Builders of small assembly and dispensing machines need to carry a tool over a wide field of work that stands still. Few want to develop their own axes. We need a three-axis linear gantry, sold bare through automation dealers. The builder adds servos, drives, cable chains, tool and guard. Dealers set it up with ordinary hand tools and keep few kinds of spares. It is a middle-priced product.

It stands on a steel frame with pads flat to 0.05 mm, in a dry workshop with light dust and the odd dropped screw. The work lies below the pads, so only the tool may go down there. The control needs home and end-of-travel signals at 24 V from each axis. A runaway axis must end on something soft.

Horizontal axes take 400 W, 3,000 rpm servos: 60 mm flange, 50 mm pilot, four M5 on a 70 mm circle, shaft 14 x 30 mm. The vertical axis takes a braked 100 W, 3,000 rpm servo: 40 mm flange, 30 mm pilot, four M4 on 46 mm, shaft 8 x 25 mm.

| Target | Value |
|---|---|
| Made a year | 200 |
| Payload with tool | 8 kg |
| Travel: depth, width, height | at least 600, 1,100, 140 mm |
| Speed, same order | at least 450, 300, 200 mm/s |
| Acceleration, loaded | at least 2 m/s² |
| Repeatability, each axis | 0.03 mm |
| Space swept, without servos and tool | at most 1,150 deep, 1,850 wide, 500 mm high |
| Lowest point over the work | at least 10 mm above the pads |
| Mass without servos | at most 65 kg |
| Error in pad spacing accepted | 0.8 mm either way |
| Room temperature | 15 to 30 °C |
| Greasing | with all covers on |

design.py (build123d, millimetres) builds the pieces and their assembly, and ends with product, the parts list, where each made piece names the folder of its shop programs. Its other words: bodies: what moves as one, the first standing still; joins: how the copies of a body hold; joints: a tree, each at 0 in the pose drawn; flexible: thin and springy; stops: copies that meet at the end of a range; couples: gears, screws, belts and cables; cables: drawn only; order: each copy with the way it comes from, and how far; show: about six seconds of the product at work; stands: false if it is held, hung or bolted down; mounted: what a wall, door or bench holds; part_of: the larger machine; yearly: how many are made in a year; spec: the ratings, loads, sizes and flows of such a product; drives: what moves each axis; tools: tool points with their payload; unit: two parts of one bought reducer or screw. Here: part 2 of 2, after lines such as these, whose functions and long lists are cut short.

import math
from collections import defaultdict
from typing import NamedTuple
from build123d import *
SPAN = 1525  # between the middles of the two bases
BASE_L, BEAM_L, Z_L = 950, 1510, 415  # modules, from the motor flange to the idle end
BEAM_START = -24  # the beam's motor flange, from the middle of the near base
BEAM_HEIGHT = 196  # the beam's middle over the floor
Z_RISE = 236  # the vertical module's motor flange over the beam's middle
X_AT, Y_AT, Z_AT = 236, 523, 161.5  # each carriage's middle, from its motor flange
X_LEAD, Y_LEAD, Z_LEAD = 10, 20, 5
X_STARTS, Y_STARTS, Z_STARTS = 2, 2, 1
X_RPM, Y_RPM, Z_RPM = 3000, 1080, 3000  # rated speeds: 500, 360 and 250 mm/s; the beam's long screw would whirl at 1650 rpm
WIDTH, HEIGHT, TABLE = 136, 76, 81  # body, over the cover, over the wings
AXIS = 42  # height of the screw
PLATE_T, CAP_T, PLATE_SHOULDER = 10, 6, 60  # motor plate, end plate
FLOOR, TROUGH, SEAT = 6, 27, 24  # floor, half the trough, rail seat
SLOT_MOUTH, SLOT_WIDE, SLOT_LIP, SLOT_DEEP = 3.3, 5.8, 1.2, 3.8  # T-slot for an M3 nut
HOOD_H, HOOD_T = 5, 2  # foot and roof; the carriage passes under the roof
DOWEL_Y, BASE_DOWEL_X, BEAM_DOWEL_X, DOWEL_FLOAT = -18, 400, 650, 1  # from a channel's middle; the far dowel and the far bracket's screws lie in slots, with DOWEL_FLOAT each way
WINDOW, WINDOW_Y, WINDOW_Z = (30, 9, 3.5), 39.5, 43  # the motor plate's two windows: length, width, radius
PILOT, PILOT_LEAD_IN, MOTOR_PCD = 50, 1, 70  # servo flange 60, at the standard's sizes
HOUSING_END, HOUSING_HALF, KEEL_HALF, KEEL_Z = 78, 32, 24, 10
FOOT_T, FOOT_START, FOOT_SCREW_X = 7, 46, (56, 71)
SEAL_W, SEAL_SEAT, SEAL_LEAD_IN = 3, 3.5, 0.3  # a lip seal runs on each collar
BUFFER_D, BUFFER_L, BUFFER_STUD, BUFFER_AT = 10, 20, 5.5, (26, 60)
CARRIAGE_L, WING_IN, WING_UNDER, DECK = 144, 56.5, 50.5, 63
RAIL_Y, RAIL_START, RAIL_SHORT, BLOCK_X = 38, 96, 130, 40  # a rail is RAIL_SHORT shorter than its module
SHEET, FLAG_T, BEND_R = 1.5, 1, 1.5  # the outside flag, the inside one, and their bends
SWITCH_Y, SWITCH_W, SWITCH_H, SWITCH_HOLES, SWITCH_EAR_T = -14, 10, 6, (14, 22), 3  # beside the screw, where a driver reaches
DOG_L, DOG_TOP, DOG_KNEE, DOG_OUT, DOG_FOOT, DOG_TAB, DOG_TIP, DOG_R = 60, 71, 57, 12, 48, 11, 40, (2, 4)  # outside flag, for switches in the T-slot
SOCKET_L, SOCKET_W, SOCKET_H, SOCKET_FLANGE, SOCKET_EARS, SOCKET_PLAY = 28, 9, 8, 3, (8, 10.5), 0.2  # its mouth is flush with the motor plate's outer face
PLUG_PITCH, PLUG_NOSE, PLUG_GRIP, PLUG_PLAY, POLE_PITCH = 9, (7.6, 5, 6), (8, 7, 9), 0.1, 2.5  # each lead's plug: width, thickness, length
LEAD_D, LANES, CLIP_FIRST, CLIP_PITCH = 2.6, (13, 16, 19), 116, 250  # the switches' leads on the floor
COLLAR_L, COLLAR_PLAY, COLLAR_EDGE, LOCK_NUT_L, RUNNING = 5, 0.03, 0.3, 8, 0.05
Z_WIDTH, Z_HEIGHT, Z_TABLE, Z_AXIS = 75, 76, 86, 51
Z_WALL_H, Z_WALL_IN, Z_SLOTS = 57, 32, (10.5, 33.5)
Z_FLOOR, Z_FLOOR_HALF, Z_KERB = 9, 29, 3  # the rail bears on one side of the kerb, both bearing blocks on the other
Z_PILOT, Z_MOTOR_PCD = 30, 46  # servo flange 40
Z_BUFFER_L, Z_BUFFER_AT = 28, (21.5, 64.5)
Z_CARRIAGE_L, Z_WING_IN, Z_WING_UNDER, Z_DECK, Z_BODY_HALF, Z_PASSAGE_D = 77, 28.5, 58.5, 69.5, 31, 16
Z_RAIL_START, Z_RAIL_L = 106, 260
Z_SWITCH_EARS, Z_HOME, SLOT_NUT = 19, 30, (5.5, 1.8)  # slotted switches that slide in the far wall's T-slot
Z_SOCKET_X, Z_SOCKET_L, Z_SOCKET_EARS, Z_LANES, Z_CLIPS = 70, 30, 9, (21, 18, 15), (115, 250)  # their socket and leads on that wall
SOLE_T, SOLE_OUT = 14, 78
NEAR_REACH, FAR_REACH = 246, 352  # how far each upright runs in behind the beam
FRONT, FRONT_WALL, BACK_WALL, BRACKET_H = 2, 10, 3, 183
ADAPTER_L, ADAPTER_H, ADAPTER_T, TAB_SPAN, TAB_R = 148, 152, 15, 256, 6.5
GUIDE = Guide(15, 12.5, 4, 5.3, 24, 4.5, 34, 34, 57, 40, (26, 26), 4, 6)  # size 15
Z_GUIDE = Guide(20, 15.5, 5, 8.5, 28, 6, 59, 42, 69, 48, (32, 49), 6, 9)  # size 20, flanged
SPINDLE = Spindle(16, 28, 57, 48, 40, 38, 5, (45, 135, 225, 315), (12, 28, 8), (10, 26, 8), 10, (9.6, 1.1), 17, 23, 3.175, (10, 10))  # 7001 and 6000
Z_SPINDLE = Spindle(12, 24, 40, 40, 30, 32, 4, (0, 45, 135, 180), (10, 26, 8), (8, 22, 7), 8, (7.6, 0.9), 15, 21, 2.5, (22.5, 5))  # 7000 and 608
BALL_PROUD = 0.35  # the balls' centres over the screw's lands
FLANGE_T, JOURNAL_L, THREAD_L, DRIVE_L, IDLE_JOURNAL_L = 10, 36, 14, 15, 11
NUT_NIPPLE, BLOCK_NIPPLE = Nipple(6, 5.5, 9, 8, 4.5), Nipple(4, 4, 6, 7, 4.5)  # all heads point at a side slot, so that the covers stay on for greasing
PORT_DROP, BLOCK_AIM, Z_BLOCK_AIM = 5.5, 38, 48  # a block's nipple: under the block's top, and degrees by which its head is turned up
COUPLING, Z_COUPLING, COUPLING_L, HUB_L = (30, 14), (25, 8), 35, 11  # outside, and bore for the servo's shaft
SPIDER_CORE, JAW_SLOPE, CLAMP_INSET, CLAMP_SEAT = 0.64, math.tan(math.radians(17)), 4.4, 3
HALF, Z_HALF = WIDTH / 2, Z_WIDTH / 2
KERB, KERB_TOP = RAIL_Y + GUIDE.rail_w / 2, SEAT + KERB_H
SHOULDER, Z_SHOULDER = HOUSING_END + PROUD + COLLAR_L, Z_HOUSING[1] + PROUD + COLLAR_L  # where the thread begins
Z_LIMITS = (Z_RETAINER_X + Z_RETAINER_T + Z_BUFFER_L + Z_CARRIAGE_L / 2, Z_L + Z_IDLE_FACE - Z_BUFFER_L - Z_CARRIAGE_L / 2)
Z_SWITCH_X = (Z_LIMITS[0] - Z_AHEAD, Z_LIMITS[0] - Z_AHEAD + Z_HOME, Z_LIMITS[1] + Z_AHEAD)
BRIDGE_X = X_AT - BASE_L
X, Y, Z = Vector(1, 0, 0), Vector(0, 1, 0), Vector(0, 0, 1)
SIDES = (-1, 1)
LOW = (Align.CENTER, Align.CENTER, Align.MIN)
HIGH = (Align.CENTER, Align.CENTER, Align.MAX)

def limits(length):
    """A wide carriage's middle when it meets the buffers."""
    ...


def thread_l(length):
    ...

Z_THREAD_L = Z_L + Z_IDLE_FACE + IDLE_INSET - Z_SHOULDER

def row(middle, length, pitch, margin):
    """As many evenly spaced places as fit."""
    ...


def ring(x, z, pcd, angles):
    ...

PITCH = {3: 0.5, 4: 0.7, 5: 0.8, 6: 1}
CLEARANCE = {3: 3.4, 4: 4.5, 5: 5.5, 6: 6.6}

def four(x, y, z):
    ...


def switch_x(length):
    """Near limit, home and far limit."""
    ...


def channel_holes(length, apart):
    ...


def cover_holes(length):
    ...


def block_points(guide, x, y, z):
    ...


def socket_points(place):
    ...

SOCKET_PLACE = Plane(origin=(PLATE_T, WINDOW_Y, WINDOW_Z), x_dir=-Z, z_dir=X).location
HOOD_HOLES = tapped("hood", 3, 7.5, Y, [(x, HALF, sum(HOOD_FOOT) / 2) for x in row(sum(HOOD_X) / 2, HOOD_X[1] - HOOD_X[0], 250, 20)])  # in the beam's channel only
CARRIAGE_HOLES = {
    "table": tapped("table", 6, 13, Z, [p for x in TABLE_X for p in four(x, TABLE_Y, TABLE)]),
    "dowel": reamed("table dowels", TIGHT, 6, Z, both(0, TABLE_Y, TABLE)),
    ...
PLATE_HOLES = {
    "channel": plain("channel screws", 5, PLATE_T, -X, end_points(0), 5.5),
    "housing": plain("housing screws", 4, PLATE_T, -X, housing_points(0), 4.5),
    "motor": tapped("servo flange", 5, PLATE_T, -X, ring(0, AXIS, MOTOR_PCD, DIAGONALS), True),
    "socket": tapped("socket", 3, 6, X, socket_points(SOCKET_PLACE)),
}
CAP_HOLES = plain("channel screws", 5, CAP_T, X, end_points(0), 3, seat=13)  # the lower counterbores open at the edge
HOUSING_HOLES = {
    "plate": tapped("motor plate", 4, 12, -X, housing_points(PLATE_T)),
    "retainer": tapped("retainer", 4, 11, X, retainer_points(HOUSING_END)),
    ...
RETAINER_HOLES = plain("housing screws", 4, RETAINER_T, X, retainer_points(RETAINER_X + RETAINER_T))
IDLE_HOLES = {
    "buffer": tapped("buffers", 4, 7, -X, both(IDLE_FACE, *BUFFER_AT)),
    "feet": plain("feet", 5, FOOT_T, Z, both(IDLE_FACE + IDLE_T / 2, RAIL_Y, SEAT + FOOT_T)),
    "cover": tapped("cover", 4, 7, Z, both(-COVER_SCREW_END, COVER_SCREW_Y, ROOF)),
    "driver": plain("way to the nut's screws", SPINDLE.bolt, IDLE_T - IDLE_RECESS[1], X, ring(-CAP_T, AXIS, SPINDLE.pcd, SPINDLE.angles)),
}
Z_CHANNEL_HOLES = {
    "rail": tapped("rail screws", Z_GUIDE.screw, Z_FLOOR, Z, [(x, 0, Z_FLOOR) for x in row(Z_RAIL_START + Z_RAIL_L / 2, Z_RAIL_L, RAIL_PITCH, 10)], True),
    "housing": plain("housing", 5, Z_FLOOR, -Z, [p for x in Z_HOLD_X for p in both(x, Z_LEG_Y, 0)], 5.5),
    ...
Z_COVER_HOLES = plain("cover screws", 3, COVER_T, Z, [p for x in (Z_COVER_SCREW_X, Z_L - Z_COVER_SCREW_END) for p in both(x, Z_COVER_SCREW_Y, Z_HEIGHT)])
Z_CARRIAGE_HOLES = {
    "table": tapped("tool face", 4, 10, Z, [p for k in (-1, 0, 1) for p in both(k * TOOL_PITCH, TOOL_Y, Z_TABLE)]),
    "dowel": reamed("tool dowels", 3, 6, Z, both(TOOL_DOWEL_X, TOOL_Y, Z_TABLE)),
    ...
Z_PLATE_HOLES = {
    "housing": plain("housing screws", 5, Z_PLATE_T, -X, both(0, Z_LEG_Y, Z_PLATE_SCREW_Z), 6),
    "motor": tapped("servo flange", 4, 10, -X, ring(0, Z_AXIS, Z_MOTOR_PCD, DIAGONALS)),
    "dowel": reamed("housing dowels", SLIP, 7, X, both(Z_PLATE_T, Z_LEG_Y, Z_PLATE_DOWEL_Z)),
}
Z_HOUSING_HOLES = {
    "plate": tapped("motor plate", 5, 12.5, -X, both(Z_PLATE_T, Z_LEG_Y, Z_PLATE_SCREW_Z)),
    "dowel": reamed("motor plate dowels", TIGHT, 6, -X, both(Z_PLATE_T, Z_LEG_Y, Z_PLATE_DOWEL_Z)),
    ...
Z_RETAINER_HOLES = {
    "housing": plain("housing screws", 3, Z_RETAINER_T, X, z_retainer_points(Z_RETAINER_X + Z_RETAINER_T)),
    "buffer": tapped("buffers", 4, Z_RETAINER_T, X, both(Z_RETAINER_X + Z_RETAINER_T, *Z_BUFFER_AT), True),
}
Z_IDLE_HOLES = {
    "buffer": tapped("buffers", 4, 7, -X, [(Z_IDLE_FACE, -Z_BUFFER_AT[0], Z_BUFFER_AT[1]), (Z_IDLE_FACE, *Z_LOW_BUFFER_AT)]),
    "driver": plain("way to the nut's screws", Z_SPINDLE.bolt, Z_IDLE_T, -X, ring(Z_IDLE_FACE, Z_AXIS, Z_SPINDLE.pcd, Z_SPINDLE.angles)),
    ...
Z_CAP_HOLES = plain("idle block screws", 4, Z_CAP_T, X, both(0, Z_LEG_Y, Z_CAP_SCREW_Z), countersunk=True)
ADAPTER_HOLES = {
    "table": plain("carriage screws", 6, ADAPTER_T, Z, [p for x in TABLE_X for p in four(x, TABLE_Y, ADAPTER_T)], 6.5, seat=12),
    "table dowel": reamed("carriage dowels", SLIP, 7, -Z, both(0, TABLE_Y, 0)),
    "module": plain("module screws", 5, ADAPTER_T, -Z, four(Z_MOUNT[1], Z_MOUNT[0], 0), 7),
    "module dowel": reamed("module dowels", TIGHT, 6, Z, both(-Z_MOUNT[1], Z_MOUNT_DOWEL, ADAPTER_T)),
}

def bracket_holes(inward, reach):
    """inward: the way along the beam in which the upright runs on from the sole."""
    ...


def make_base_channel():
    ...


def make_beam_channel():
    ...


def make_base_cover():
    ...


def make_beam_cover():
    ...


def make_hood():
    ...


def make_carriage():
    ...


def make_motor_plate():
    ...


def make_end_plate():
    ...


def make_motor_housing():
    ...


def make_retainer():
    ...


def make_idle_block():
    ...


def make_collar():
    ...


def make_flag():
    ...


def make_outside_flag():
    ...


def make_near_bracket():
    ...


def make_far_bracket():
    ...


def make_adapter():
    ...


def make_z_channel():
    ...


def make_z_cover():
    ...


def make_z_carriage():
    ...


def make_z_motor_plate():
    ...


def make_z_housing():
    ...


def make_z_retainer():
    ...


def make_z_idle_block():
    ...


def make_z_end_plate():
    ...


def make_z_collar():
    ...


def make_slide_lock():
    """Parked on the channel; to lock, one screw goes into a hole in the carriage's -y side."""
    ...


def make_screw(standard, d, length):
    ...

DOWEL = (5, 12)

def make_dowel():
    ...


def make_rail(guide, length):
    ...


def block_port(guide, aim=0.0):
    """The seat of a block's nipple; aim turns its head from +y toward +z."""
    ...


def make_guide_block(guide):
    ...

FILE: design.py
def raceway(spindle, lead):
    """One turn of a screw's groove."""
    path = Helix(lead, lead, spindle.d / 2 + BALL_PROUD)
    with BuildPart() as turn:
        with BuildSketch(Plane(origin=path @ 0, z_dir=path % 0)):
            Circle(spindle.ball / 2)
        sweep(path=path, is_frenet=True)
    return turn.part


def make_ball_screw(spindle, length, lead, starts):
    """Along z, from the shoulder of the fixed bearings."""
    journal, drive, idle = spindle.fixed[0] / 2, spindle.drive_d / 2, spindle.idle[0] / 2
    tip, clip, end = -JOURNAL_L - DRIVE_L, length + spindle.idle[2], length + IDLE_JOURNAL_L
    groove, wide, turn, pitch = spindle.groove[0] / 2, spindle.groove[1], raceway(spindle, lead), lead / starts
    with BuildPart() as part:
        Cylinder(spindle.d / 2, length, align=LOW)
        with Locations(*[(0, 0, k * pitch) for k in range(-starts - 1, int(length / pitch) + 2)]):
            add(turn, mode=Mode.SUBTRACT)
        with BuildSketch(Plane.XZ):
            Polygon((0, tip), (drive - 0.5, tip), (drive, tip + 0.5), (drive, -JOURNAL_L), (journal - 0.5, -JOURNAL_L), (journal, 0.5 - JOURNAL_L), (journal, 0), (0, 0), align=None)
            Polygon((0, length), (idle, length), (idle, clip), (groove, clip), (groove, clip + wide), (idle, clip + wide), (idle, end - 0.5), (idle - 0.5, end), (0, end), align=None)
        revolve(axis=Axis.Z)
    return part.part


def nut_port(spindle):
    """The seat of a nut's nipple, whose head leans away from the carriage."""
    angle, turn = spindle.port
    return Rot(0, 0, angle) * Pos(spindle.flange_d / 2 - 0.5, 0, FLANGE_T / 2) * Rot(0, 90, 0) * Rot(0, 0, 180 - turn)


def make_ball_nut(spindle):
    """The flange seats on z = 0 and the body points down."""
    with BuildPart() as part:
        Cylinder(spindle.flange_d / 2, FLANGE_T, align=LOW)
        Box(spindle.flange_d, spindle.flats, FLANGE_T, align=LOW, mode=Mode.INTERSECT)
        with Locations(*[p[1:] for p in ring(0, 0, spindle.pcd, sorted({side * a % 360 for a in spindle.angles for side in SIDES}))]):
            Hole(CLEARANCE[spindle.bolt] / 2)
        Cylinder(spindle.nut_d / 2 - 0.01, spindle.nut_l - FLANGE_T, align=HIGH)
        chamfer(part.edges().filter_by(GeomType.CIRCLE).sort_by(Axis.Z)[0], 0.8)
        Hole(spindle.d / 2)
        with Locations((0, 0, FLANGE_T), (0, 0, FLANGE_T - spindle.nut_l)):  # seats of the wipers
            Cylinder(spindle.d / 2 + 3, 2, mode=Mode.SUBTRACT)
        with Locations(nut_port(spindle)):
            Cylinder(0.6 * NUT_NIPPLE.hexagon, 2, align=LOW, mode=Mode.SUBTRACT)
            Cylinder(NUT_NIPPLE.d / 2, NUT_NIPPLE.deep + 2, align=HIGH, mode=Mode.SUBTRACT)
            Cylinder(1.5, spindle.flange_d / 2, align=HIGH, mode=Mode.SUBTRACT)
    return part.part


NIPPLE_HEAD = ((0, 0), (3, 0), (3, 5), (2.45, 6.4), (2.45, 7.8), (3.25, 8.8), (3.25, 9.9), (1.6, 12.5), (0, 12.5))  # DIN 71412, M6


def make_grease_nipple(nipple):
    """The head leans toward +x."""
    lean = Plane(origin=(0, 0, nipple.knee), x_dir=X - Z, z_dir=-Y)
    with BuildPart() as part:
        Cylinder(nipple.d / 2, nipple.deep, align=HIGH)
        chamfer(part.edges().group_by(Axis.Z)[0], 0.1 * nipple.d)
        with BuildSketch():
            RegularPolygon(nipple.hexagon / 2, 6, major_radius=False, rotation=30)
        extrude(amount=nipple.body)
        with BuildSketch(lean):
            Polygon(*[(r * nipple.d / 6, up * nipple.d / 6) for r, up in NIPPLE_HEAD], align=None)
        revolve(axis=Axis(lean.origin, lean.y_dir))
    return part.part


def make_seal(spindle):
    """Its back is on z = 0; the lip is drawn as it sits on the collar."""
    lip, rim = spindle.collar_d / 2, spindle.seal_d / 2
    with BuildPart() as part:
        with BuildSketch(Plane.XZ):
            Polygon((lip + 1, 0), (rim - 0.3, 0), (rim, 0.3), (rim, SEAL_W), (rim - 1, SEAL_W), (rim - 1, 1), (lip + 1.3, 1), (lip + 0.6, SEAL_W - 0.3), (lip, SEAL_W - 0.5), (lip, SEAL_W - 1), align=None)
        revolve(axis=Axis.Z)
    return part.part


def make_ring(size, outer):
    """One ring of a ball bearing; the outer one takes in the balls and shields."""
    d, outside, wide = size
    split = d + 0.32 * (outside - d)
    with BuildPart() as part:
        Cylinder((outside if outer else split) / 2, wide, align=LOW)
        Cylinder((split + 0.6 if outer else d) / 2, wide, align=LOW, mode=Mode.SUBTRACT)
        rims = part.edges().filter_by(GeomType.CIRCLE).group_by(SortBy.RADIUS)
        chamfer(rims[-1 if outer else 0], 0.3)
    return part.part


def make_lock_nut(spindle):
    outside = spindle.collar_d + 4
    with BuildPart() as part:
        Cylinder(outside / 2, LOCK_NUT_L, align=LOW)
        chamfer(part.edges().filter_by(GeomType.CIRCLE), 0.5)
        Hole(spindle.fixed[0] / 2)
        with PolarLocations(outside / 2, 4):
            Box(3.6, 3, LOCK_NUT_L, align=LOW, mode=Mode.SUBTRACT)
    return part.part


def make_circlip(groove, thick, lug, back, hole, wide, gap):  # DIN 471
    inner, across = groove / 2, gap / 2 + wide / 2
    with BuildPart() as part:
        with BuildSketch():
            with Locations((0, 0.2 * back)):
                Circle(inner + 0.8 * back)
            with Locations((-across, -0.6 * inner), (across, -0.6 * inner)):
                Rectangle(wide, inner + lug, align=(Align.CENTER, Align.MAX))
            Circle(inner + lug, mode=Mode.INTERSECT)
            Circle(inner, mode=Mode.SUBTRACT)
            Rectangle(gap, inner + 2 * lug, align=(Align.CENTER, Align.MAX), mode=Mode.SUBTRACT)
            down = math.sqrt((inner + lug - hole) ** 2 - across**2)
            with Locations((-across, -down), (across, -down)):
                Circle(hole / 2, mode=Mode.SUBTRACT)
        extrude(amount=thick)
    return part.part


def jaws(outside, turn, count):
    with BuildSketch() as sectors:
        Circle(outside / 2)
        Circle(SPIDER_CORE * outside / 2, mode=Mode.SUBTRACT)
        with BuildSketch(mode=Mode.INTERSECT):
            with PolarLocations(0, count, turn):
                Polygon((0, 0), (outside, -outside * JAW_SLOPE), (outside, outside * JAW_SLOPE), align=None)
    return sectors.sketch


def clamp_place(outside, down=0.0):
    return Plane(origin=(outside / 2 - CLAMP_INSET, CLAMP_SEAT - down, HUB_L / 2), z_dir=Y).location


def make_hub(outside, shaft):
    """A coupling's clamping hub: its free face is on z = 0, and its three jaws point up."""
    teeth = jaws(outside, 60, 3)
    with BuildPart() as part:
        Cylinder(outside / 2, HUB_L, align=LOW)
        chamfer(part.edges().sort_by(Axis.Z)[0], 0.5)
        Hole(shaft / 2)
        Box(outside, 1, HUB_L, align=(Align.MIN, Align.CENTER, Align.MIN), mode=Mode.SUBTRACT)
        extrude(Plane.XY.offset(HUB_L) * teeth, amount=COUPLING_L - 2 * HUB_L - 1, dir=Z)
        with Locations(clamp_place(outside)):
            Cylinder(3, outside, align=LOW, mode=Mode.SUBTRACT)
            Cylinder(CLEARANCE[3] / 2, CLAMP_SEAT, align=HIGH, mode=Mode.SUBTRACT)
            Cylinder(1.5, outside, align=HIGH, mode=Mode.SUBTRACT)
    return part.part


def make_spider(outside, shaft):
    gaps = jaws(outside, 0, 6)
    with BuildPart() as part:
        Cylinder(outside / 2 - 0.3, COUPLING_L - 2 * HUB_L, align=LOW)
        Hole(shaft / 2 + 0.5)
        extrude(gaps, amount=COUPLING_L, dir=Z, mode=Mode.SUBTRACT)
    return part.part


def make_buffer(length):
    with BuildPart() as part:
        Cylinder(BUFFER_D / 2, length, align=LOW)
        fillet(part.edges().sort_by(Axis.Z)[-1], 1.5)
        Cylinder(2, BUFFER_STUD, align=HIGH)
    return part.part


SLOT_SWITCH_LEAD = (0, -4, 8)  # where the lead leaves


def make_slot_switch():
    """Its ears lie on the wall at z = 0, and the slot opens toward +y."""
    blade = DOG_OUT - SHEET / 2
    with BuildPart() as part:
        Box(Z_SWITCH_EARS + 7, 7, SWITCH_EAR_T, align=LOW)
        with Locations((0, SLOT_SWITCH_LEAD[1], 0)):
            Box(7, 17, blade + 6.5, align=(Align.CENTER, Align.MIN, Align.MIN))
        with Locations((0, 9, blade)):
            Box(7, 9, 5, mode=Mode.SUBTRACT)
        with GridLocations(Z_SWITCH_EARS, 1, 2, 1):
            Hole(1.6)
    return part.part


def make_slot_nut():  # DIN 562, M3
    with BuildPart() as part:
        Box(SLOT_NUT[0], *SLOT_NUT, align=HIGH)
        Hole(1.5)
    return part.part


SWITCH_LEAD = (-SWITCH_W / 2, 0, SWITCH_H / 2)  # where the lead leaves


def make_proximity_switch():
    """The middle of its face lies over the origin."""
    with BuildPart() as part:
        with Locations((SWITCH_LEAD[0], 0, 0)):
            Box(SWITCH_HOLES[0], SWITCH_W, SWITCH_H, align=(Align.MIN, Align.CENTER, Align.MIN))
            Box(SWITCH_HOLES[1] + 9, SWITCH_W, SWITCH_EAR_T, align=(Align.MIN, Align.CENTER, Align.MIN))
        with Locations(*[(x, 0, 0) for x in SWITCH_HOLES]):
            Hole(1.6)
    return part.part


PLUG_PLACES = [Pos(k * PLUG_PITCH, 0, SOCKET_H) for k in (-1, 0, 1)]


def socket_mouths(face):
    """What is hollow in a socket: the customer's nine poles in the face at this z, and a bay for each lead's plug."""
    wide, thick, deep = PLUG_NOSE
    with BuildPart() as hollows:
        with Locations((0, 0, face)):
            Box(24, 6, 7, align=LOW)
            with Locations((0, 3, 0)):  # key
                Box(4, 1.4, 7, align=LOW)
        with Locations((0, 0, face + 7)), GridLocations(POLE_PITCH, 1, 9, 1):  # pins
            Box(0.7, 0.7, 5, align=HIGH, mode=Mode.SUBTRACT)
        with Locations(*PLUG_PLACES):
            Box(wide + 2 * PLUG_PLAY, thick + 2 * PLUG_PLAY, deep, align=HIGH)
            with Locations((0, -thick / 2, 0)):  # keyway
                Box(2.2, 1.8, deep, align=HIGH)
            with Locations((0, SOCKET_W / 2, -2)):  # window for the catch
                Box(3.4, SOCKET_W - thick, 2.5, align=HIGH)
    return hollows.part


def make_socket():
    """Its flange lies inside the motor plate at z = 0, and its nose fills the window."""
    mouths = socket_mouths(-PLATE_T)
    with BuildPart() as part:
        with BuildSketch():
            RectangleRounded(WINDOW[0] - 2 * SOCKET_PLAY, WINDOW[1] - 2 * SOCKET_PLAY, WINDOW[2] - SOCKET_PLAY)
        extrude(amount=-PLATE_T)
        with Locations((0, -SOCKET_W / 2 - 1.5, 0)):
            Box(WINDOW[0] + 2, SOCKET_EARS[1] + SOCKET_W / 2 + 5, SOCKET_FLANGE, align=(Align.CENTER, Align.MIN, Align.MIN))
        Box(SOCKET_L, SOCKET_W, SOCKET_H, align=LOW)
        add(mouths, mode=Mode.SUBTRACT)
        with Locations(*socket_points(Pos())):
            Hole(1.6)
    return part.part


Z_SOCKET_SCREWS = [Plane(origin=(Z_LANES[1] - Z_SLOTS[0], SOCKET_W / 2, SOCKET_H - Z_SOCKET_L / 2 + side * Z_SOCKET_EARS / 2), x_dir=Z, z_dir=Y).location for side in SIDES]


def make_z_socket():
    """It lies on the wall with its -y face."""
    mouths = socket_mouths(SOCKET_H - Z_SOCKET_L)
    with BuildPart() as part:
        with Locations((0, 0, SOCKET_H)):
            Box(SOCKET_L, SOCKET_W, Z_SOCKET_L, align=HIGH)
        add(mouths, mode=Mode.SUBTRACT)
        with Locations(*Z_SOCKET_SCREWS):
            Hole(1.6)
    return part.part


def make_plug():
    """Its grip stands on z = 0 and its nose points down."""
    face = PLUG_NOSE[1] / 2
    with BuildPart() as part:
        Box(*PLUG_NOSE, align=HIGH)
        with Locations((0, -face, 0)):  # key
            Box(2, 1.6, PLUG_NOSE[2], align=HIGH)
        chamfer(part.edges().group_by(Axis.Z)[0], 0.3)
        Box(*PLUG_GRIP, align=LOW)
        with BuildSketch(Plane.YZ):  # catch
            Polygon((face, -4.2), (face + 0.5, -2.7), (face + 0.5, -2.4), (face, -2.05), align=None)
        extrude(amount=1.5, both=True)
    return part.part


LYING = 1.1 + LEAD_D / 2  # a lead's middle over a clip's foot


def make_lead_clip():
    with BuildPart() as part:
        Box(12, 11, 1, align=LOW)
        Box(6, 11, 5, align=LOW)
        with Locations((0, 0, 1)):
            Box(6, 9, LEAD_D + 0.2, align=LOW, mode=Mode.SUBTRACT)
            Box(6, 1.6, 4, align=LOW, mode=Mode.SUBTRACT)
    return part.part


# ---------------------------------------------------------------- putting it together
PLACES, BODIES, JOINS, CABLES = defaultdict(list), defaultdict(list), [], []


def along(x, z, y=0.0):
    """A round piece's z along the screw."""
    return Plane(origin=(x, y, z), x_dir=Y, z_dir=X).location


class Unit:
    """Places copies in the coordinates of a module or bracket, and gives the steps that put them in."""

    def __init__(self, frame, body):
        self.frame, self.body = frame, body

    def at(self, x=0.0, body=None):
        return Unit(self.frame * Pos(x, 0, 0), body or self.body)

    def point(self, *p):
        return [round(v, 3) for v in (self.frame * Pos(*p)).position]

    def way(self, direction):
        return [round(a - b, 3) for a, b in zip(self.point(*direction), self.point(0, 0, 0))]

    def fit(self, piece, *places):
        names = []
        for place in places or [Pos()]:
            PLACES[piece].append(self.frame * place)
            names.append(f"{piece}-{len(PLACES[piece])}")
        BODIES[self.body] += names
        return names

    def put(self, names, direction, travel):
        return {"put": names, "from": self.way(direction), "travel": travel}

    def screws(self, piece, holes, up=0.0, travel=40):
        return self.put(self.fit(piece, *holes.places(up)), holes.way, travel)

    def dowels(self, holes, owner, sunk=DOWEL[1] / 2):
        names = self.fit("Dowel", *holes.places(-sunk))
        JOINS.extend([name, owner, "press"] for name in names)
        return self.put(names, holes.way, 20)

    def lead(self, *route):
        CABLES.append({"d": LEAD_D, "finish": "black plastic", "through": [[self.body, self.point(*p), self.way(Vector(d).normalized())] for p, d in route]})


def group(name, steps):
    return {"group": name, "steps": steps}


def spindle_parts(prefix, spindle, coupling, fixed, turning, screw, shoulder, idle_at, z):
    """Bearings, seals, collars, lock nut, coupling and circlip on a screw."""
    wide = spindle.fixed[2]
    pair = [along(shoulder - COLLAR_L - k * wide, z) for k in (2, 1)]
    inner, outer = turning.fit(f"{prefix}Thrust bearing inner".capitalize(), *pair), fixed.fit(f"{prefix}Thrust bearing outer".capitalize(), *pair)
    behind = shoulder - 2 * COLLAR_L - 2 * wide
    nose = shoulder - JOURNAL_L - COUPLING_L
    hubs = along(nose, z), along(nose + COUPLING_L, z) * Rot(0, 180, 0)
    parts = {
        "pair": list(zip(inner, outer)),
        "seals": fixed.fit(f"{prefix}Seal".capitalize(), along(behind + COLLAR_L - SEAL_SEAT, z), along(shoulder - COLLAR_L + SEAL_SEAT, z) * Rot(0, 180, 0)),
        "collars": turning.fit(f"{prefix}Collar".capitalize(), along(shoulder - COLLAR_L, z), along(behind, z)),
        "lock nut": turning.fit(f"{prefix}Lock nut".capitalize(), along(behind - LOCK_NUT_L, z)),
        "coupling": [*turning.fit(f"{prefix}Screw hub".capitalize(), hubs[1]), *turning.fit(f"{prefix}Spider".capitalize(), along(nose + HUB_L, z)),
                     *turning.fit(f"{prefix}Servo hub".capitalize(), hubs[0])],
        "clamps": turning.fit("Cap screw M3x12", *[hub * clamp_place(coupling[0]) for hub in hubs]),
        "idle": turning.fit(f"{prefix}Idle bearing inner".capitalize(), along(idle_at, z)) + fixed.fit(f"{prefix}Idle bearing outer".capitalize(), along(idle_at, z)),
        "circlip": turning.fit(f"{prefix}Circlip".capitalize(), along(idle_at + spindle.idle[2], z)),
    }
    JOINS.extend([[parts["coupling"][0], screw, "clamp"], [parts["circlip"][0], screw, "snap"]])
    return parts


def support_groups(unit, tag, parts, housing, retainer, *more):
    """The fixed support: the matched pair goes in face to face, as marked, between two seals."""
    JOINS.extend([seal, owner[0], "press"] for seal, owner in zip(parts["seals"], (housing, retainer)))
    return [group(f"{tag} retainer", [{"put": retainer}, unit.put(parts["seals"][1:], -X, 10)]),
            group(f"{tag} housing", [{"put": housing}, unit.put(parts["seals"][:1], X, 30), *[unit.put(list(rings), X, 30) for rings in parts["pair"]], unit.put([f"@{tag} retainer"], X, 20), *more])]


def screw_group(unit, tag, parts, screw, nut, spindle, place):
    nipple = unit.fit("Grease nipple", place * nut_port(spindle))
    return group(f"{tag} screw", [{"put": screw + nut}, unit.put(nipple, Y.rotate(Axis.X, spindle.port[0]), 20), unit.put(parts["collars"][:1], -X, 60)])


def block_group(unit, name, piece, guide, place, aim):
    """A block takes its nipple before it goes on the rail."""
    outward = (place * Pos(1, 0, 0)).position - place.position
    return group(name, [{"put": unit.fit(piece, place)}, unit.put(unit.fit("Block nipple", place * block_port(guide, aim)), outward, 10)])


def spindle_steps(unit, tag, parts, length):
    """The screw goes in from the idle end, through the carriage on its blocks and into the fixed support."""
    return [unit.put([f"@{tag} screw"], X, length), unit.put(parts["collars"][1:], -X, 70), unit.put(parts["lock nut"], -X, 60), unit.put(parts["coupling"], -X, 50),
            unit.put(parts["clamps"], Z, 40), unit.put(parts["idle"], X, 20), unit.put(parts["circlip"], X, 20), unit.put([f"@{tag} idle block"], X, 40)]


def lay_leads(unit, switches, clip_x):
    """Along the floor, up the trough's side, across the seat behind the rail's end, and beside the housing to the plugs."""
    lying = FLOOR + LYING
    for k, (x, lane, place) in enumerate(zip(switches, LANES, PLUG_PLACES)):
        plug = (SOCKET_PLACE * place * Pos(0, 0, PLUG_GRIP[2])).position
        unit.lead(((x + SWITCH_LEAD[0], SWITCH_Y, FLOOR + SWITCH_LEAD[2]), -X), ((x - 38, lane, lying), -X), *[((c - 3, lane, lying), -X) for c in reversed(clip_x) if c < x],
                  ((HOUSING_END + 8.5 + 3.5 * k, TROUGH - 3.5, SEAT - 2), (-0.6, 0.35, 1)), ((HOUSING_END + 2.5 + 3.5 * k, RAIL_Y - 2, SEAT + 6.5), (-0.2, 1, 0.3)),
                  ((HOUSING_END - 10, KERB + 3 + 3.5 * k, AXIS - 5), -X), (tuple(plug), -X))


def lay_z_leads(unit, switches, socket):
    """Up the far wall, between its T-slots, to the plugs."""
    for x, switch, lane, place in zip(Z_SWITCH_X, switches, Z_LANES, PLUG_PLACES):
        start, plug = (switch * Pos(SLOT_SWITCH_LEAD)).position, (socket * place * Pos(0, 0, PLUG_GRIP[2])).position
        unit.lead((tuple(start), -Z), ((x - 14, start.Y - 2, lane), -X), *[((c, Z_HALF + LYING, lane), -X) for c in reversed(Z_CLIPS) if c < x], (tuple(plug), -X))


def wide_module(tag, kind, frame, length, apart, at, bodies):
    fixed = Unit(frame, bodies[0])
    moving, turning, end = fixed.at(at, bodies[1]), fixed.at(0, bodies[2]), fixed.at(length)
    holes, nut_place = channel_holes(length, apart), along(CARRIAGE_L / 2, AXIS)
    channel_, housing, idle, carriage = fixed.fit(f"{kind} channel"), fixed.fit("Motor housing"), end.fit("Idle block"), moving.fit("Carriage")
    screw, nut = turning.fit(f"{kind} ball screw", along(SHOULDER, AXIS)), moving.fit(f"{kind} ball nut", nut_place)
    parts = spindle_parts("", SPINDLE, COUPLING, fixed, turning, screw[0], SHOULDER, SHOULDER + thread_l(length), AXIS)
    buffers = fixed.fit("Buffer", *HOUSING_HOLES["buffer"].places()), end.fit("Buffer", *IDLE_HOLES["buffer"].places())
    rails = fixed.fit(f"{kind} rail", *[Pos(RAIL_START, side * RAIL_Y, SEAT) for side in SIDES])
    blocks = [block_group(moving, f"{tag} block {k}", f"{kind} guide block", GUIDE, Pos(way * BLOCK_X, side * RAIL_Y, SEAT) * Rot(0, 0, 90 - 90 * way), 90 - way * side * (90 - BLOCK_AIM))
              for k, (way, side, _) in enumerate(reversed(four(1, 1, 0)), 1)]
    switches = switch_x(length)
    clip_x = [CLIP_FIRST, *row((switches[1] + switches[2]) / 2, switches[2] - switches[1], CLIP_PITCH, 60)]
    clips = fixed.fit("Lead clip", *[Pos(x, LANES[1], FLOOR) for x in clip_x])
    socket, plugs = fixed.fit("Socket", SOCKET_PLACE), fixed.fit("Plug", *[SOCKET_PLACE * place for place in PLUG_PLACES])
    JOINS.extend([*([clip, channel_[0], "glue"] for clip in clips), *([plug, socket[0], "snap"] for plug in plugs)])
    lay_leads(fixed, switches, clip_x)
    steps = [
        *blocks,
        group(f"{tag} carriage", [{"put": carriage}, moving.put(moving.fit("Flag"), -Z, 20), moving.screws("Button screw M3x6", CARRIAGE_HOLES["flag"], FLAG_T)]),
        *support_groups(fixed, tag, parts, housing, fixed.fit("Retainer"), fixed.screws("Button screw M4x16", RETAINER_HOLES), fixed.put(buffers[0], X, 20)),
        group(f"{tag} idle block", [{"put": idle}, end.put(buffers[1], -X, 20)]),
        screw_group(moving, tag, parts, screw, nut, SPINDLE, nut_place),
        group(f"{tag} motor plate", [{"put": fixed.fit("Motor plate")}, fixed.put(socket, X, 20), fixed.screws("Button screw M3x8", PLATE_HOLES["socket"], SOCKET_FLANGE)]),
        group(tag, [
            {"put": channel_}, fixed.put(rails, Z, 50), fixed.screws("Cap screw M4x16", holes["rail"], GUIDE.rail_h - GUIDE.sink, 50),
            fixed.put(fixed.fit("Proximity switch", *[Pos(x, SWITCH_Y, FLOOR) for x in switches]), Z, 50), fixed.screws("Button screw M3x8", holes["switch"], SWITCH_EAR_T, 60), fixed.put(clips, Z, 50),
            *[fixed.put([f"@{block['group']}"], -X, at + CARRIAGE_L) for block in blocks], fixed.put([f"@{tag} carriage"], Z, 50), moving.screws("Cap screw M4x16", CARRIAGE_HOLES["block"]),
            # the housing, held on its seats and against the shoulder, centres the motor plate by its spigot;
            # the motor plate sets the housing along the axis before its feet are screwed down
            fixed.put([f"@{tag} housing"], Z, HEIGHT), fixed.put([f"@{tag} motor plate"], -X, 30),
            fixed.screws("Cap screw M5x16", PLATE_HOLES["channel"]), fixed.screws("Cap screw M4x16", PLATE_HOLES["housing"]),
            fixed.screws("Cap screw M5x16", holes["housing"], FOOT_T, 70), fixed.put(plugs, X, 15),
            *spindle_steps(fixed, tag, parts, length), fixed.screws("Cap screw M5x16", holes["idle"], FOOT_T, 70),
            # the nut is screwed on last, and drawn up through the idle block with the carriage at that end
            moving.screws("Cap screw M5x20", CARRIAGE_HOLES["nut"], FLANGE_T),
            end.put(end.fit(f"{kind} end plate"), X, 20), end.screws("Button screw M5x12", CAP_HOLES),
            fixed.put(fixed.fit(f"{kind} cover"), Z, 30), fixed.screws("Button screw M4x8", cover_holes(length)), moving.dowels(CARRIAGE_HOLES["dowel"], carriage[0])]),
    ]
    return {"steps": steps, "fixed": fixed, "moving": moving, "channel": channel_[0], "carriage": carriage[0], "screw": screw[0], "nut": nut[0], "buffers": buffers,
            "axis": AXIS, "range": [x - at for x in limits(length)]}

def narrow_module(tag, frame, bodies):
    fixed = Unit(frame, bodies[0])
    moving, turning, end = fixed.at(Z_AT, bodies[1]), fixed.at(0, bodies[2]), fixed.at(Z_L)
    nut_place = along(Z_CARRIAGE_L / 2, Z_AXIS)
    channel_, housing, idle, carriage = fixed.fit("Z channel"), fixed.fit("Z housing"), end.fit("Z idle block"), moving.fit("Z carriage")
    screw, nut = turning.fit("Z ball screw", along(Z_SHOULDER, Z_AXIS)), moving.fit("Z ball nut", nut_place)
    parts = spindle_parts("Z ", Z_SPINDLE, Z_COUPLING, fixed, turning, screw[0], Z_SHOULDER, Z_SHOULDER + Z_THREAD_L, Z_AXIS)
    buffers = fixed.fit("Z buffer", *Z_RETAINER_HOLES["buffer"].places()), end.fit("Z buffer", *Z_IDLE_HOLES["buffer"].places())
    switches = [Plane(origin=(x, Z_HALF, Z_SLOTS[1]), x_dir=-X, z_dir=Y).location for x in Z_SWITCH_X]
    ears = [place * Pos(side * Z_SWITCH_EARS / 2, 0, 0) for place in switches for side in SIDES]
    block = Plane(origin=(Z_SOCKET_X, Z_HALF + SOCKET_W / 2, Z_LANES[1]), x_dir=-Z, z_dir=X).location
    heads = [block * place for place in Z_SOCKET_SCREWS]
    nuts = fixed.fit("Slot nut", *[place * Pos(0, 0, -SLOT_LIP) for place in (*ears, *[head * Pos(0, 0, -SOCKET_W) for head in heads])])
    socket, plugs = fixed.fit("Z socket", block), fixed.fit("Plug", *[block * place for place in PLUG_PLACES])
    clips = fixed.fit("Lead clip", *[Plane(origin=(x, Z_HALF, Z_LANES[1]), x_dir=X, z_dir=Y).location for x in Z_CLIPS])
    JOINS.extend([*([clip, channel_[0], "glue"] for clip in clips), *([plug, socket[0], "snap"] for plug in plugs)])
    lay_z_leads(fixed, switches, block)
    steps = [
        block_group(moving, f"{tag} block", "Z guide block", Z_GUIDE, Pos(0, 0, Z_FLOOR) * Rot(0, 0, 180), 180 - Z_BLOCK_AIM),
        *support_groups(fixed, tag, parts, housing, fixed.fit("Z retainer"), fixed.screws("Cap screw M3x12", Z_RETAINER_HOLES["housing"]), fixed.put(buffers[0], X, 20),
                        fixed.dowels(Z_HOUSING_HOLES["dowel"], housing[0])),
        group(f"{tag} idle block", [{"put": idle}, end.put(buffers[1], -X, 20)]),
        screw_group(moving, tag, parts, screw, nut, Z_SPINDLE, nut_place),
        group(tag, [
            {"put": channel_}, fixed.put(fixed.fit("Z rail", Pos(Z_RAIL_START, 0, Z_FLOOR)), Z, 60), fixed.screws("Cap screw M5x14", Z_CHANNEL_HOLES["rail"], Z_GUIDE.rail_h - Z_GUIDE.sink, 70),
            fixed.put([f"@{tag} block"], X, Z_L - Z_AT + Z_CARRIAGE_L), fixed.put(carriage, Z, 50), moving.screws("Cap screw M6x30", Z_CARRIAGE_HOLES["block"], travel=60),
            fixed.put([f"@{tag} housing"], Z, 70), fixed.screws("Cap screw M5x14", Z_CHANNEL_HOLES["housing"]),
            *spindle_steps(fixed, tag, parts, Z_L), fixed.screws("Cap screw M5x14", Z_CHANNEL_HOLES["idle"]),
            # the nut is screwed on last, and drawn up through the idle block with the carriage at that end
            moving.screws("Cap screw M4x16", Z_CARRIAGE_HOLES["nut"], FLANGE_T),
            fixed.put(fixed.fit("Z motor plate"), -X, 30), fixed.screws("Cap screw M5x25", Z_PLATE_HOLES["housing"]),
            fixed.put(nuts, X, Z_L), fixed.put(socket, Y, 30), fixed.put(fixed.fit("Cap screw M3x12", *heads), Y, 30),
            fixed.put(fixed.fit("Slot switch", *switches), Y, 30), fixed.put(fixed.fit("Button screw M3x6", *[ear * Pos(0, 0, SWITCH_EAR_T) for ear in ears]), Y, 30),
            fixed.put(clips, Y, 20), fixed.put(plugs, X, 15),
            fixed.put(fixed.fit("Slide lock"), -Y, 30), fixed.screws("Button screw M3x6", Z_CHANNEL_HOLES["lock"], SHEET),
            moving.put(moving.fit("Outside flag", Pos(0, Z_HALF - HALF, 0) * Rot(0, 0, 180)), Z, 30), moving.screws("Button screw M3x8", Z_CARRIAGE_HOLES["left"], SHEET),
            end.put(end.fit("Z end plate"), X, 20), end.screws("Flat screw M4x12", Z_CAP_HOLES), fixed.put(fixed.fit("Z cover"), Z, 30), fixed.screws("Button screw M3x8", Z_COVER_HOLES)]),
    ]
    return {"steps": steps, "fixed": fixed, "moving": moving, "carriage": carriage[0], "screw": screw[0], "nut": nut[0], "buffers": buffers,
            "axis": Z_AXIS, "range": [x - Z_AT for x in Z_LIMITS]}


BEAM_BACK = BRIDGE_X + FRONT
ADAPTER_AT = Vector(BEAM_BACK + TABLE, BEAM_START + Y_AT, BEAM_HEIGHT)
near = wide_module("near base", "Base", Pos(-BASE_L, 0, 0), BASE_L, BASE_DOWEL_X, X_AT, ("frame", "bridge", "near screw"))
far = wide_module("far base", "Base", Pos(-BASE_L, SPAN, 0), BASE_L, BASE_DOWEL_X, X_AT, ("frame", "bridge", "far screw"))
beam = wide_module("beam", "Beam", Plane(origin=(BEAM_BACK, BEAM_START, BEAM_HEIGHT), x_dir=Y, z_dir=X).location, BEAM_L, BEAM_DOWEL_X, Y_AT, ("bridge", "saddle", "beam screw"))
upright = narrow_module("Z module", Plane(origin=ADAPTER_AT + X * ADAPTER_T + Z * Z_RISE, x_dir=-Z, z_dir=X).location, ("saddle", "tool slide", "Z screw"))
adapter = Unit(Plane(origin=ADAPTER_AT, x_dir=Y, z_dir=X).location, "saddle")
brackets = [(Unit(Pos(BRIDGE_X, y, TABLE), "bridge"), name, bracket_holes(inward, reach)) for y, name, inward, reach in ((0, "Near bracket", 1, NEAR_REACH), (SPAN, "Far bracket", -1, FAR_REACH))]

# The near base is dowelled to the customer's frame, and the far one is set parallel to it by its datum edge. The beam's far dowel and screws lie in slots,
# so the span needs no setting within DOWEL_FLOAT: those screws are drawn up last, to 4 kN each, when the bridge has been run from end to end.
ORDER = [*near["steps"], *far["steps"], *beam["steps"], *upright["steps"], {"put": ["@near base"]}, {"put": ["@far base"], "from": [0, 0, 1], "travel": 100},
         far["moving"].put(far["moving"].fit("Outside flag"), -Y, 20), far["moving"].screws("Button screw M3x8", CARRIAGE_HOLES["right"], SHEET)]
for unit, name, holes in brackets:
    ORDER += [unit.put(unit.fit(name), Z, 30), unit.screws("Cap screw M6x25", holes["sole"]), unit.dowels(holes["beam dowel"], f"{name}-1", 6.5)]
ORDER += [{"put": ["@beam"], "from": [1, 0, 0], "travel": 100}, *[unit.screws("Cap screw M6x20", holes["beam"], travel=70) for unit, _, holes in brackets],
          beam["fixed"].put(beam["fixed"].fit("Hood"), Y, 30), beam["fixed"].screws("Cap screw M3x12", HOOD_HOLES, HOOD_H),
          adapter.put(adapter.fit("Adapter"), Z, 30), adapter.screws("Cap screw M6x20", ADAPTER_HOLES["table"]), adapter.dowels(ADAPTER_HOLES["module dowel"], "Adapter-1"),
          adapter.put(["@Z module"], Z, 50), adapter.screws("Cap screw M5x16", ADAPTER_HOLES["module"])]

SCREWS = {f"{style} screw M{d}x{length}": (standard, d, length) for style, standard, sizes in (
    ("Cap", "ISO4762", ((3, 12), (4, 16), (5, 14), (5, 16), (5, 20), (5, 25), (6, 20), (6, 25), (6, 30))),
    ("Button", "ISO7380", ((3, 6), (3, 8), (4, 8), (4, 16), (5, 12))), ("Flat", "ISO10642", ((4, 12),))) for d, length in sizes}


def copies(piece, shape=None):
    shape = shape or make_screw(*SCREWS[piece])
    return [place * shape for place in PLACES[piece]]


if __name__ == "__main__":
    assembly = Compound(children=[
        *copies("Base channel", make_base_channel()),  # Base channel
        *copies("Beam channel", make_beam_channel()),  # Beam channel
        *copies("Base cover", make_base_cover()),  # Base cover
        *copies("Beam cover", make_beam_cover()),  # Beam cover
        *copies("Hood", make_hood()),  # Hood
        *copies("Carriage", make_carriage()),  # Carriage
        *copies("Motor plate", make_motor_plate()),  # Motor plate
        *copies("Base end plate", make_end_plate()),  # Base end plate
        *copies("Beam end plate", make_end_plate()),  # Beam end plate
        *copies("Motor housing", make_motor_housing()),  # Motor housing
        *copies("Retainer", make_retainer()),  # Retainer
        *copies("Idle block", make_idle_block()),  # Idle block
        *copies("Collar", make_collar()),  # Collar
        *copies("Flag", make_flag()),  # Flag
        *copies("Outside flag", make_outside_flag()),  # Outside flag
        *copies("Near bracket", make_near_bracket()),  # Near bracket
        *copies("Far bracket", make_far_bracket()),  # Far bracket
        *copies("Adapter", make_adapter()),  # Adapter
        *copies("Z channel", make_z_channel()),  # Z channel
        *copies("Z cover", make_z_cover()),  # Z cover
        *copies("Z carriage", make_z_carriage()),  # Z carriage
        *copies("Z motor plate", make_z_motor_plate()),  # Z motor plate
        *copies("Z housing", make_z_housing()),  # Z housing
        *copies("Z retainer", make_z_retainer()),  # Z retainer
        *copies("Z idle block", make_z_idle_block()),  # Z idle block
        *copies("Z end plate", make_z_end_plate()),  # Z end plate
        *copies("Z collar", make_z_collar()),  # Z collar
        *copies("Slide lock", make_slide_lock()),  # Slide lock
        *copies("Base rail", make_rail(GUIDE, BASE_L - RAIL_SHORT)),  # Base rail
        *copies("Beam rail", make_rail(GUIDE, BEAM_L - RAIL_SHORT)),  # Beam rail
        *copies("Z rail", make_rail(Z_GUIDE, Z_RAIL_L)),  # Z rail
        *copies("Base guide block", make_guide_block(GUIDE)),  # Base guide block
        *copies("Beam guide block", make_guide_block(GUIDE)),  # Beam guide block
        *copies("Z guide block", make_guide_block(Z_GUIDE)),  # Z guide block
        *copies("Base ball screw", make_ball_screw(SPINDLE, thread_l(BASE_L), X_LEAD, X_STARTS)),  # Base ball screw
        *copies("Beam ball screw", make_ball_screw(SPINDLE, thread_l(BEAM_L), Y_LEAD, Y_STARTS)),  # Beam ball screw
        *copies("Z ball screw", make_ball_screw(Z_SPINDLE, Z_THREAD_L, Z_LEAD, Z_STARTS)),  # Z ball screw
        *copies("Base ball nut", make_ball_nut(SPINDLE)),  # Base ball nut
        *copies("Beam ball nut", make_ball_nut(SPINDLE)),  # Beam ball nut
        *copies("Z ball nut", make_ball_nut(Z_SPINDLE)),  # Z ball nut
        *copies("Grease nipple", make_grease_nipple(NUT_NIPPLE)),  # Grease nipple
        *copies("Block nipple", make_grease_nipple(BLOCK_NIPPLE)),  # Block nipple
        *copies("Seal", make_seal(SPINDLE)),  # Seal
        *copies("Z seal", make_seal(Z_SPINDLE)),  # Z seal
        *copies("Thrust bearing inner", make_ring(SPINDLE.fixed, False)),  # Thrust bearing inner
        *copies("Thrust bearing outer", make_ring(SPINDLE.fixed, True)),  # Thrust bearing outer
        *copies("Idle bearing inner", make_ring(SPINDLE.idle, False)),  # Idle bearing inner
        *copies("Idle bearing outer", make_ring(SPINDLE.idle, True)),  # Idle bearing outer
        *copies("Z thrust bearing inner", make_ring(Z_SPINDLE.fixed, False)),  # Z thrust bearing inner
        *copies("Z thrust bearing outer", make_ring(Z_SPINDLE.fixed, True)),  # Z thrust bearing outer
        *copies("Z idle bearing inner", make_ring(Z_SPINDLE.idle, False)),  # Z idle bearing inner
        *copies("Z idle bearing outer", make_ring(Z_SPINDLE.idle, True)),  # Z idle bearing outer
        *copies("Lock nut", make_lock_nut(SPINDLE)),  # Lock nut
        *copies("Z lock nut", make_lock_nut(Z_SPINDLE)),  # Z lock nut
        *copies("Circlip", make_circlip(SPINDLE.groove[0], 1, 3.3, 1.8, 1.5, 3, 2.4)),  # Circlip
        *copies("Z circlip", make_circlip(Z_SPINDLE.groove[0], 0.8, 3.2, 1.5, 1.2, 2.4, 1.8)),  # Z circlip
        *copies("Servo hub", make_hub(*COUPLING)),  # Servo hub
        *copies("Screw hub", make_hub(COUPLING[0], SPINDLE.drive_d)),  # Screw hub
        *copies("Spider", make_spider(*COUPLING)),  # Spider
        *copies("Z servo hub", make_hub(*Z_COUPLING)),  # Z servo hub
        *copies("Z screw hub", make_hub(Z_COUPLING[0], Z_SPINDLE.drive_d)),  # Z screw hub
        *copies("Z spider", make_spider(*Z_COUPLING)),  # Z spider
        *copies("Buffer", make_buffer(BUFFER_L)),  # Buffer
        *copies("Z buffer", make_buffer(Z_BUFFER_L)),  # Z buffer
        *copies("Slot switch", make_slot_switch()),  # Slot switch
        *copies("Proximity switch", make_proximity_switch()),  # Proximity switch
        *copies("Socket", make_socket()),  # Socket
        *copies("Z socket", make_z_socket()),  # Z socket
        *copies("Plug", make_plug()),  # Plug
        *copies("Slot nut", make_slot_nut()),  # Slot nut
        *copies("Lead clip", make_lead_clip()),  # Lead clip
        *copies("Dowel", make_dowel()),  # Dowel
        *copies("Cap screw M3x12"),  # Cap screw M3x12
        *copies("Cap screw M4x16"),  # Cap screw M4x16
        *copies("Cap screw M5x14"),  # Cap screw M5x14
        *copies("Cap screw M5x16"),  # Cap screw M5x16
        *copies("Cap screw M5x20"),  # Cap screw M5x20
        *copies("Cap screw M5x25"),  # Cap screw M5x25
        *copies("Cap screw M6x20"),  # Cap screw M6x20
        *copies("Cap screw M6x25"),  # Cap screw M6x25
        *copies("Cap screw M6x30"),  # Cap screw M6x30
        *copies("Button screw M3x6"),  # Button screw M3x6
        *copies("Button screw M3x8"),  # Button screw M3x8
        *copies("Button screw M4x8"),  # Button screw M4x8
        *copies("Button screw M4x16"),  # Button screw M4x16
        *copies("Button screw M5x12"),  # Button screw M5x12
        *copies("Flat screw M4x12"),  # Flat screw M4x12
    ])

# ---------------------------------------------------------------- the product
PROFILE, PLATE, STEEL, STRIP = "aluminium 6063-T6", "aluminium 6061-T6", "steel C45", "structural steel S355"
SILVER, GREY, BLACK = "silver anodised aluminium", "grey anodised aluminium", "blackened steel"


def made(material, finish, *names):
    return {name: {"folder": name.lower().replace(" ", "_"), "material": material, "finish": finish} for name in names}


def bought(name, material, finish, grams, *threads):
    return {"bought": name, "material": material, "finish": finish, "grams": round(grams, 1), **({"threads": list(threads)} if threads else {})}


def thread(male, d, pitch, start, end):
    return {"male": male, "d": d, "pitch": pitch, "from": list(start), "to": list(end)}


def port_thread(place, nipple):
    return thread(False, nipple.d, PITCH[nipple.d], place.position, (place * Pos(0, 0, -nipple.deep - 2)).position)


def nipple_piece(name, nipple, grams):
    return bought(name, "zinc steel", "zinc steel", grams, thread(True, nipple.d, PITCH[nipple.d], (0, 0, -nipple.deep), (0, 0, 0)))


def support_pieces(prefix, number, spindle, inner_grams, outer_grams):
    """The pair's preload is ground into its rings' faces, so both rings are clamped solid."""
    name = "angular contact ball bearing {}A, {} x {} x {}, P5, matched DF pair with light preload".format(number, *spindle.fixed)
    return {f"{prefix}Thrust bearing inner".capitalize(): bought(name, "bearing steel", "ground steel", inner_grams),
            f"{prefix}Thrust bearing outer".capitalize(): bought(name, "bearing steel", "ground steel", outer_grams),
            f"{prefix}Seal".capitalize(): bought(f"rotary shaft seal {spindle.collar_d} x {spindle.seal_d} x {SEAL_W}, type G, nbr", "rubber", "black rubber", 1.2)}


def guide_pieces(kind, guide, length, rail_grams, block_grams):
    name = f"profile rail {guide.rail_w}, low, {length} long"
    threads = [thread(False, guide.thread, PITCH[guide.thread], p, (*p[:2], p[2] - guide.deep)) for p in block_points(guide, 0, 0, guide.height)]
    threads += [port_thread(block_port(guide), BLOCK_NIPPLE)]
    return {f"{kind} rail": bought(name, "bearing steel", "ground steel", rail_grams * length),
            f"{kind} guide block": bought(f"ball block for profile rail {guide.rail_w}, low, preloaded", "bearing steel", "grey steel", block_grams, *threads)}


def screw_pieces(kind, spindle, lead, rpm, length, screw_grams, nut_grams):
    name = f"ball screw and nut {spindle.d} x {lead}, C7, preloaded, thread {length} long, {rpm} rpm at most"
    return {f"{kind} ball screw": bought(name, "bearing steel", "bright steel", screw_grams * (length + 30), thread(True, spindle.d, lead, (0, 0, 0), (0, 0, length)),
                                         thread(True, spindle.fixed[0], 1, (0, 0, -JOURNAL_L), (0, 0, THREAD_L - JOURNAL_L))),
            f"{kind} ball nut": bought(name, "bearing steel", "grey steel", nut_grams, thread(False, spindle.d, lead, (0, 0, FLANGE_T - spindle.nut_l), (0, 0, FLANGE_T)),
                                       port_thread(nut_port(spindle), NUT_NIPPLE))}


def coupling_pieces(prefix, coupling, spindle, torque, hub_grams):
    name = f"backlash-free jaw coupling {coupling[0]} x {COUPLING_L}, clamping hubs {coupling[1]} and {spindle.drive_d}, {torque} N m"
    hub = bought(name, "aluminium", "aluminium", hub_grams, thread(False, 3, PITCH[3], clamp_place(coupling[0], CLAMP_SEAT + 0.5).position, clamp_place(coupling[0], 14).position))
    return {f"{prefix}Servo hub".capitalize(): hub, f"{prefix}Screw hub".capitalize(): hub, f"{prefix}Spider".capitalize(): bought(name, "polyurethane", "#b3352b plastic", 4)}


STUD = thread(True, 4, PITCH[4], (0, 0, 0), (0, 0, -BUFFER_STUD))
AXES = (("x", near), ("y", beam), ("z", upright))
DRIVEN = (("x", near, "near screw", X_LEAD), ("x", far, "far screw", X_LEAD), ("y", beam, "beam screw", Y_LEAD), ("z", upright, "Z screw", Z_LEAD))
PAYLOAD = 8  # kg, with the tool

product = {
    "name": "Three-axis ball-screw gantry",
    "yearly": 200,
    "pieces": {
        **made(PROFILE, SILVER, "Base channel", "Beam channel", "Base cover", "Beam cover", "Hood", "Near bracket", "Far bracket", "Z channel", "Z cover"),
        **made(PLATE, SILVER, "Carriage", "Motor plate", "Motor housing", "Idle block", "Adapter", "Z carriage", "Z motor plate", "Z housing", "Z idle block", "Z end plate"),
        "Base end plate": {"folder": "end_plate", "material": PLATE, "finish": GREY},
        "Beam end plate": {"folder": "end_plate", "material": PLATE, "finish": SILVER},
        **made(STEEL, BLACK, "Retainer", "Collar", "Z retainer", "Z collar"),
        **made(STRIP, BLACK, "Flag", "Outside flag", "Slide lock"),
        **guide_pieces("Base", GUIDE, BASE_L - RAIL_SHORT, 1.25, 150), **guide_pieces("Beam", GUIDE, BEAM_L - RAIL_SHORT, 1.25, 150), **guide_pieces("Z", Z_GUIDE, Z_RAIL_L, 2.08, 320),
        **screw_pieces("Base", SPINDLE, X_LEAD, X_RPM, thread_l(BASE_L), 1.45, 240), **screw_pieces("Beam", SPINDLE, Y_LEAD, Y_RPM, thread_l(BEAM_L), 1.45, 240),
        **screw_pieces("Z", Z_SPINDLE, Z_LEAD, Z_RPM, Z_THREAD_L, 0.82, 137),
        "Grease nipple": nipple_piece("grease nipple M6, DIN 71412 B, 45 degrees", NUT_NIPPLE, 6.1),
        "Block nipple": nipple_piece("grease nipple M4 for ball blocks, 45 degrees", BLOCK_NIPPLE, 2),
        **support_pieces("", 7001, SPINDLE, 7, 15), **support_pieces("Z ", 7000, Z_SPINDLE, 6, 13),
        "Idle bearing inner": {"bought": "BEARING 6000"}, "Idle bearing outer": {"bought": "BEARING 6000"},
        "Z idle bearing inner": {"bought": "BEARING 608"}, "Z idle bearing outer": {"bought": "BEARING 608"},
        "Lock nut": bought("self-locking precision lock nut M12 x 1", "steel", BLACK, 13, thread(False, 12, 1, (0, 0, 0), (0, 0, LOCK_NUT_L))),
        "Z lock nut": bought("self-locking precision lock nut M10 x 1", "steel", BLACK, 11, thread(False, 10, 1, (0, 0, 0), (0, 0, LOCK_NUT_L))),
        "Circlip": bought("shaft circlip DIN 471 10 x 1, groove 9.6 x 1.1", "spring steel", "blackened spring steel", 0.4),
        "Z circlip": {**bought("shaft circlip DIN 471 8 x 0.8, groove 7.6 x 0.9", "spring steel", "blackened spring steel", 0.2), "flexible": True},
        **coupling_pieces("", COUPLING, SPINDLE, 7.5, 22), **coupling_pieces("Z ", Z_COUPLING, Z_SPINDLE, 5, 16),
        "Buffer": bought(f"polyurethane buffer {BUFFER_D} x {BUFFER_L}, M4 stud", "polyurethane", "#b8ae8a plastic", 3, STUD),
        "Z buffer": bought(f"polyurethane buffer {BUFFER_D} x {Z_BUFFER_L}, M4 stud", "polyurethane", "#b8ae8a plastic", 4, STUD),
        "Slot switch": bought("slotted optical sensor 24 V 15 mA, NPN, slot 5, with three-core lead", "PBT", "black plastic", 3),
        "Slot nut": bought("square nut DIN 562 M3", "steel", "zinc steel", 0.3, thread(False, 3, PITCH[3], (0, 0, -SLOT_NUT[1]), (0, 0, 0))),
        "Proximity switch": bought(f"flat inductive sensor {SWITCH_W} x {SWITCH_H}, 24 V 15 mA, NPN, range 3, IP67, with three-core lead", "PBT", "black plastic", 3),
        "Socket": bought("keyed feed-through panel socket, 9 poles at 2.5 outside, 3 x 3 poles inside, 50 V 2 A", "PA6", "light grey plastic", 5),
        "Z socket": bought("keyed junction block for surface mounting, 9 poles at 2.5 to 3 x 3 poles, 50 V 2 A", "PA6", "light grey plastic", 8),
        "Plug": bought("keyed crimp plug, 3 poles at 2.5, 50 V 2 A", "PA6", "light grey plastic", 0.6),
        "Lead clip": bought("self-adhesive flat clip for three leads of 2.6 mm", "PA6", "black plastic", 0.3),
        "Dowel": {"bought": f"ISO2338 {DOWEL[0]}x{DOWEL[1]}"},
        **{name: {"bought": f"{standard} M{d}x{length}", "finish": "nickel"} for name, (standard, d, length) in SCREWS.items()},
    },
    "bodies": dict(BODIES),
    "joins": JOINS,  # all screws go in with medium threadlocker; the retainers' are drawn up evenly, to 1 kN each
    # The empty z slide stays up by the drag of its nut and seals. Loaded, it is held by the customer's braked servo, which is not listed, and by the slide lock when that servo is off
    "joints": [
        *[{"name": name, "type": "slide", "on": m["fixed"].body, "moves": m["moving"].body, "at": m["moving"].point(0, 0, m["axis"]), "axis": m["fixed"].way(X), "range": m["range"]} for name, m in AXES],
        *[{"name": screw, "type": "hinge", "on": m["fixed"].body, "moves": screw, "at": m["fixed"].point(SHOULDER, 0, m["axis"]), "axis": m["fixed"].way(X)} for _, m, screw, _ in DRIVEN],
    ],
    "stops": [{"joint": name, "at": at, "between": [m["carriage"], pair[0]]} for name, m in AXES for at, pair in zip(m["range"], m["buffers"])],
    "couples": [{"follows": screw, "drive": name, "ratio": -360 / lead, "between": [m["screw"], m["nut"]], "unit": True} for name, m, screw, lead in DRIVEN],
    "drives": [],
    "tools": [{"on": upright["carriage"], "at": upright["moving"].point(0, 0, Z_TABLE), "payload_kg": PAYLOAD}],
    # The gantry is sold without motors, so it has no drives and no power rail. The customer's 220 V servos go on the four flanges:
    # 400 W on each base and on the beam, 100 W with a 24 V brake on Z; their encoders, drivers and stop circuit are the customer's too.
    # The manual limits the drives to 40% of rated torque on each base, and to 100% on the beam and Z.
    # The controller holds each screw to its rated speed (the beam's to Y_RPM), brakes at that torque on a limit switch,
    # and stops both base servos on a fault of either or when they are 0.5 mm out of step.
    # Sensor rail: 24 V, 45 mA a module, from the customer's cabinet. It comes to each module's nine-pole socket, into whose back the
    # three-core leads (24 V, 0 V, signal) of the near limit, home and far limit switches are plugged; none crosses a joint.
    "cables": CABLES,
    "order": ORDER,
    "show": [
        {"move": {"x": 400, "y": -200}, "seconds": 1.3}, {"move": {"z": 130}, "seconds": 0.8}, {"move": {"z": 0}, "seconds": 0.8},
        {"move": {"x": 120, "y": 250}, "seconds": 2}, {"move": {"z": 130}, "seconds": 0.8}, {"move": {"z": 0}, "seconds": 0.8}, {"move": {"x": 0, "y": 0}, "seconds": 1.1},
    ],
    "part_of": "assembly or dispensing machine",  # whose guard keeps hands from the open slots and the moving bridge
    "stands": False,
    "mounted": [near["channel"], far["channel"]],
    "spec": {
        "grams": 56500,
        "size": [BASE_L, SPAN + 2 * SOLE_OUT, BEAM_HEIGHT + Z_RISE],
        "volts": 24,
        "mates": [["Motor plate-3", f"PCD {MOTOR_PCD}"], ["Z motor plate-1", f"PCD {Z_MOTOR_PCD}"]],
        "loads": [{"on": upright["carriage"], "newtons": 10 * PAYLOAD, "way": [0, 0, -1], "at": upright["moving"].point(0, 0, Z_TABLE)}],
    },
}
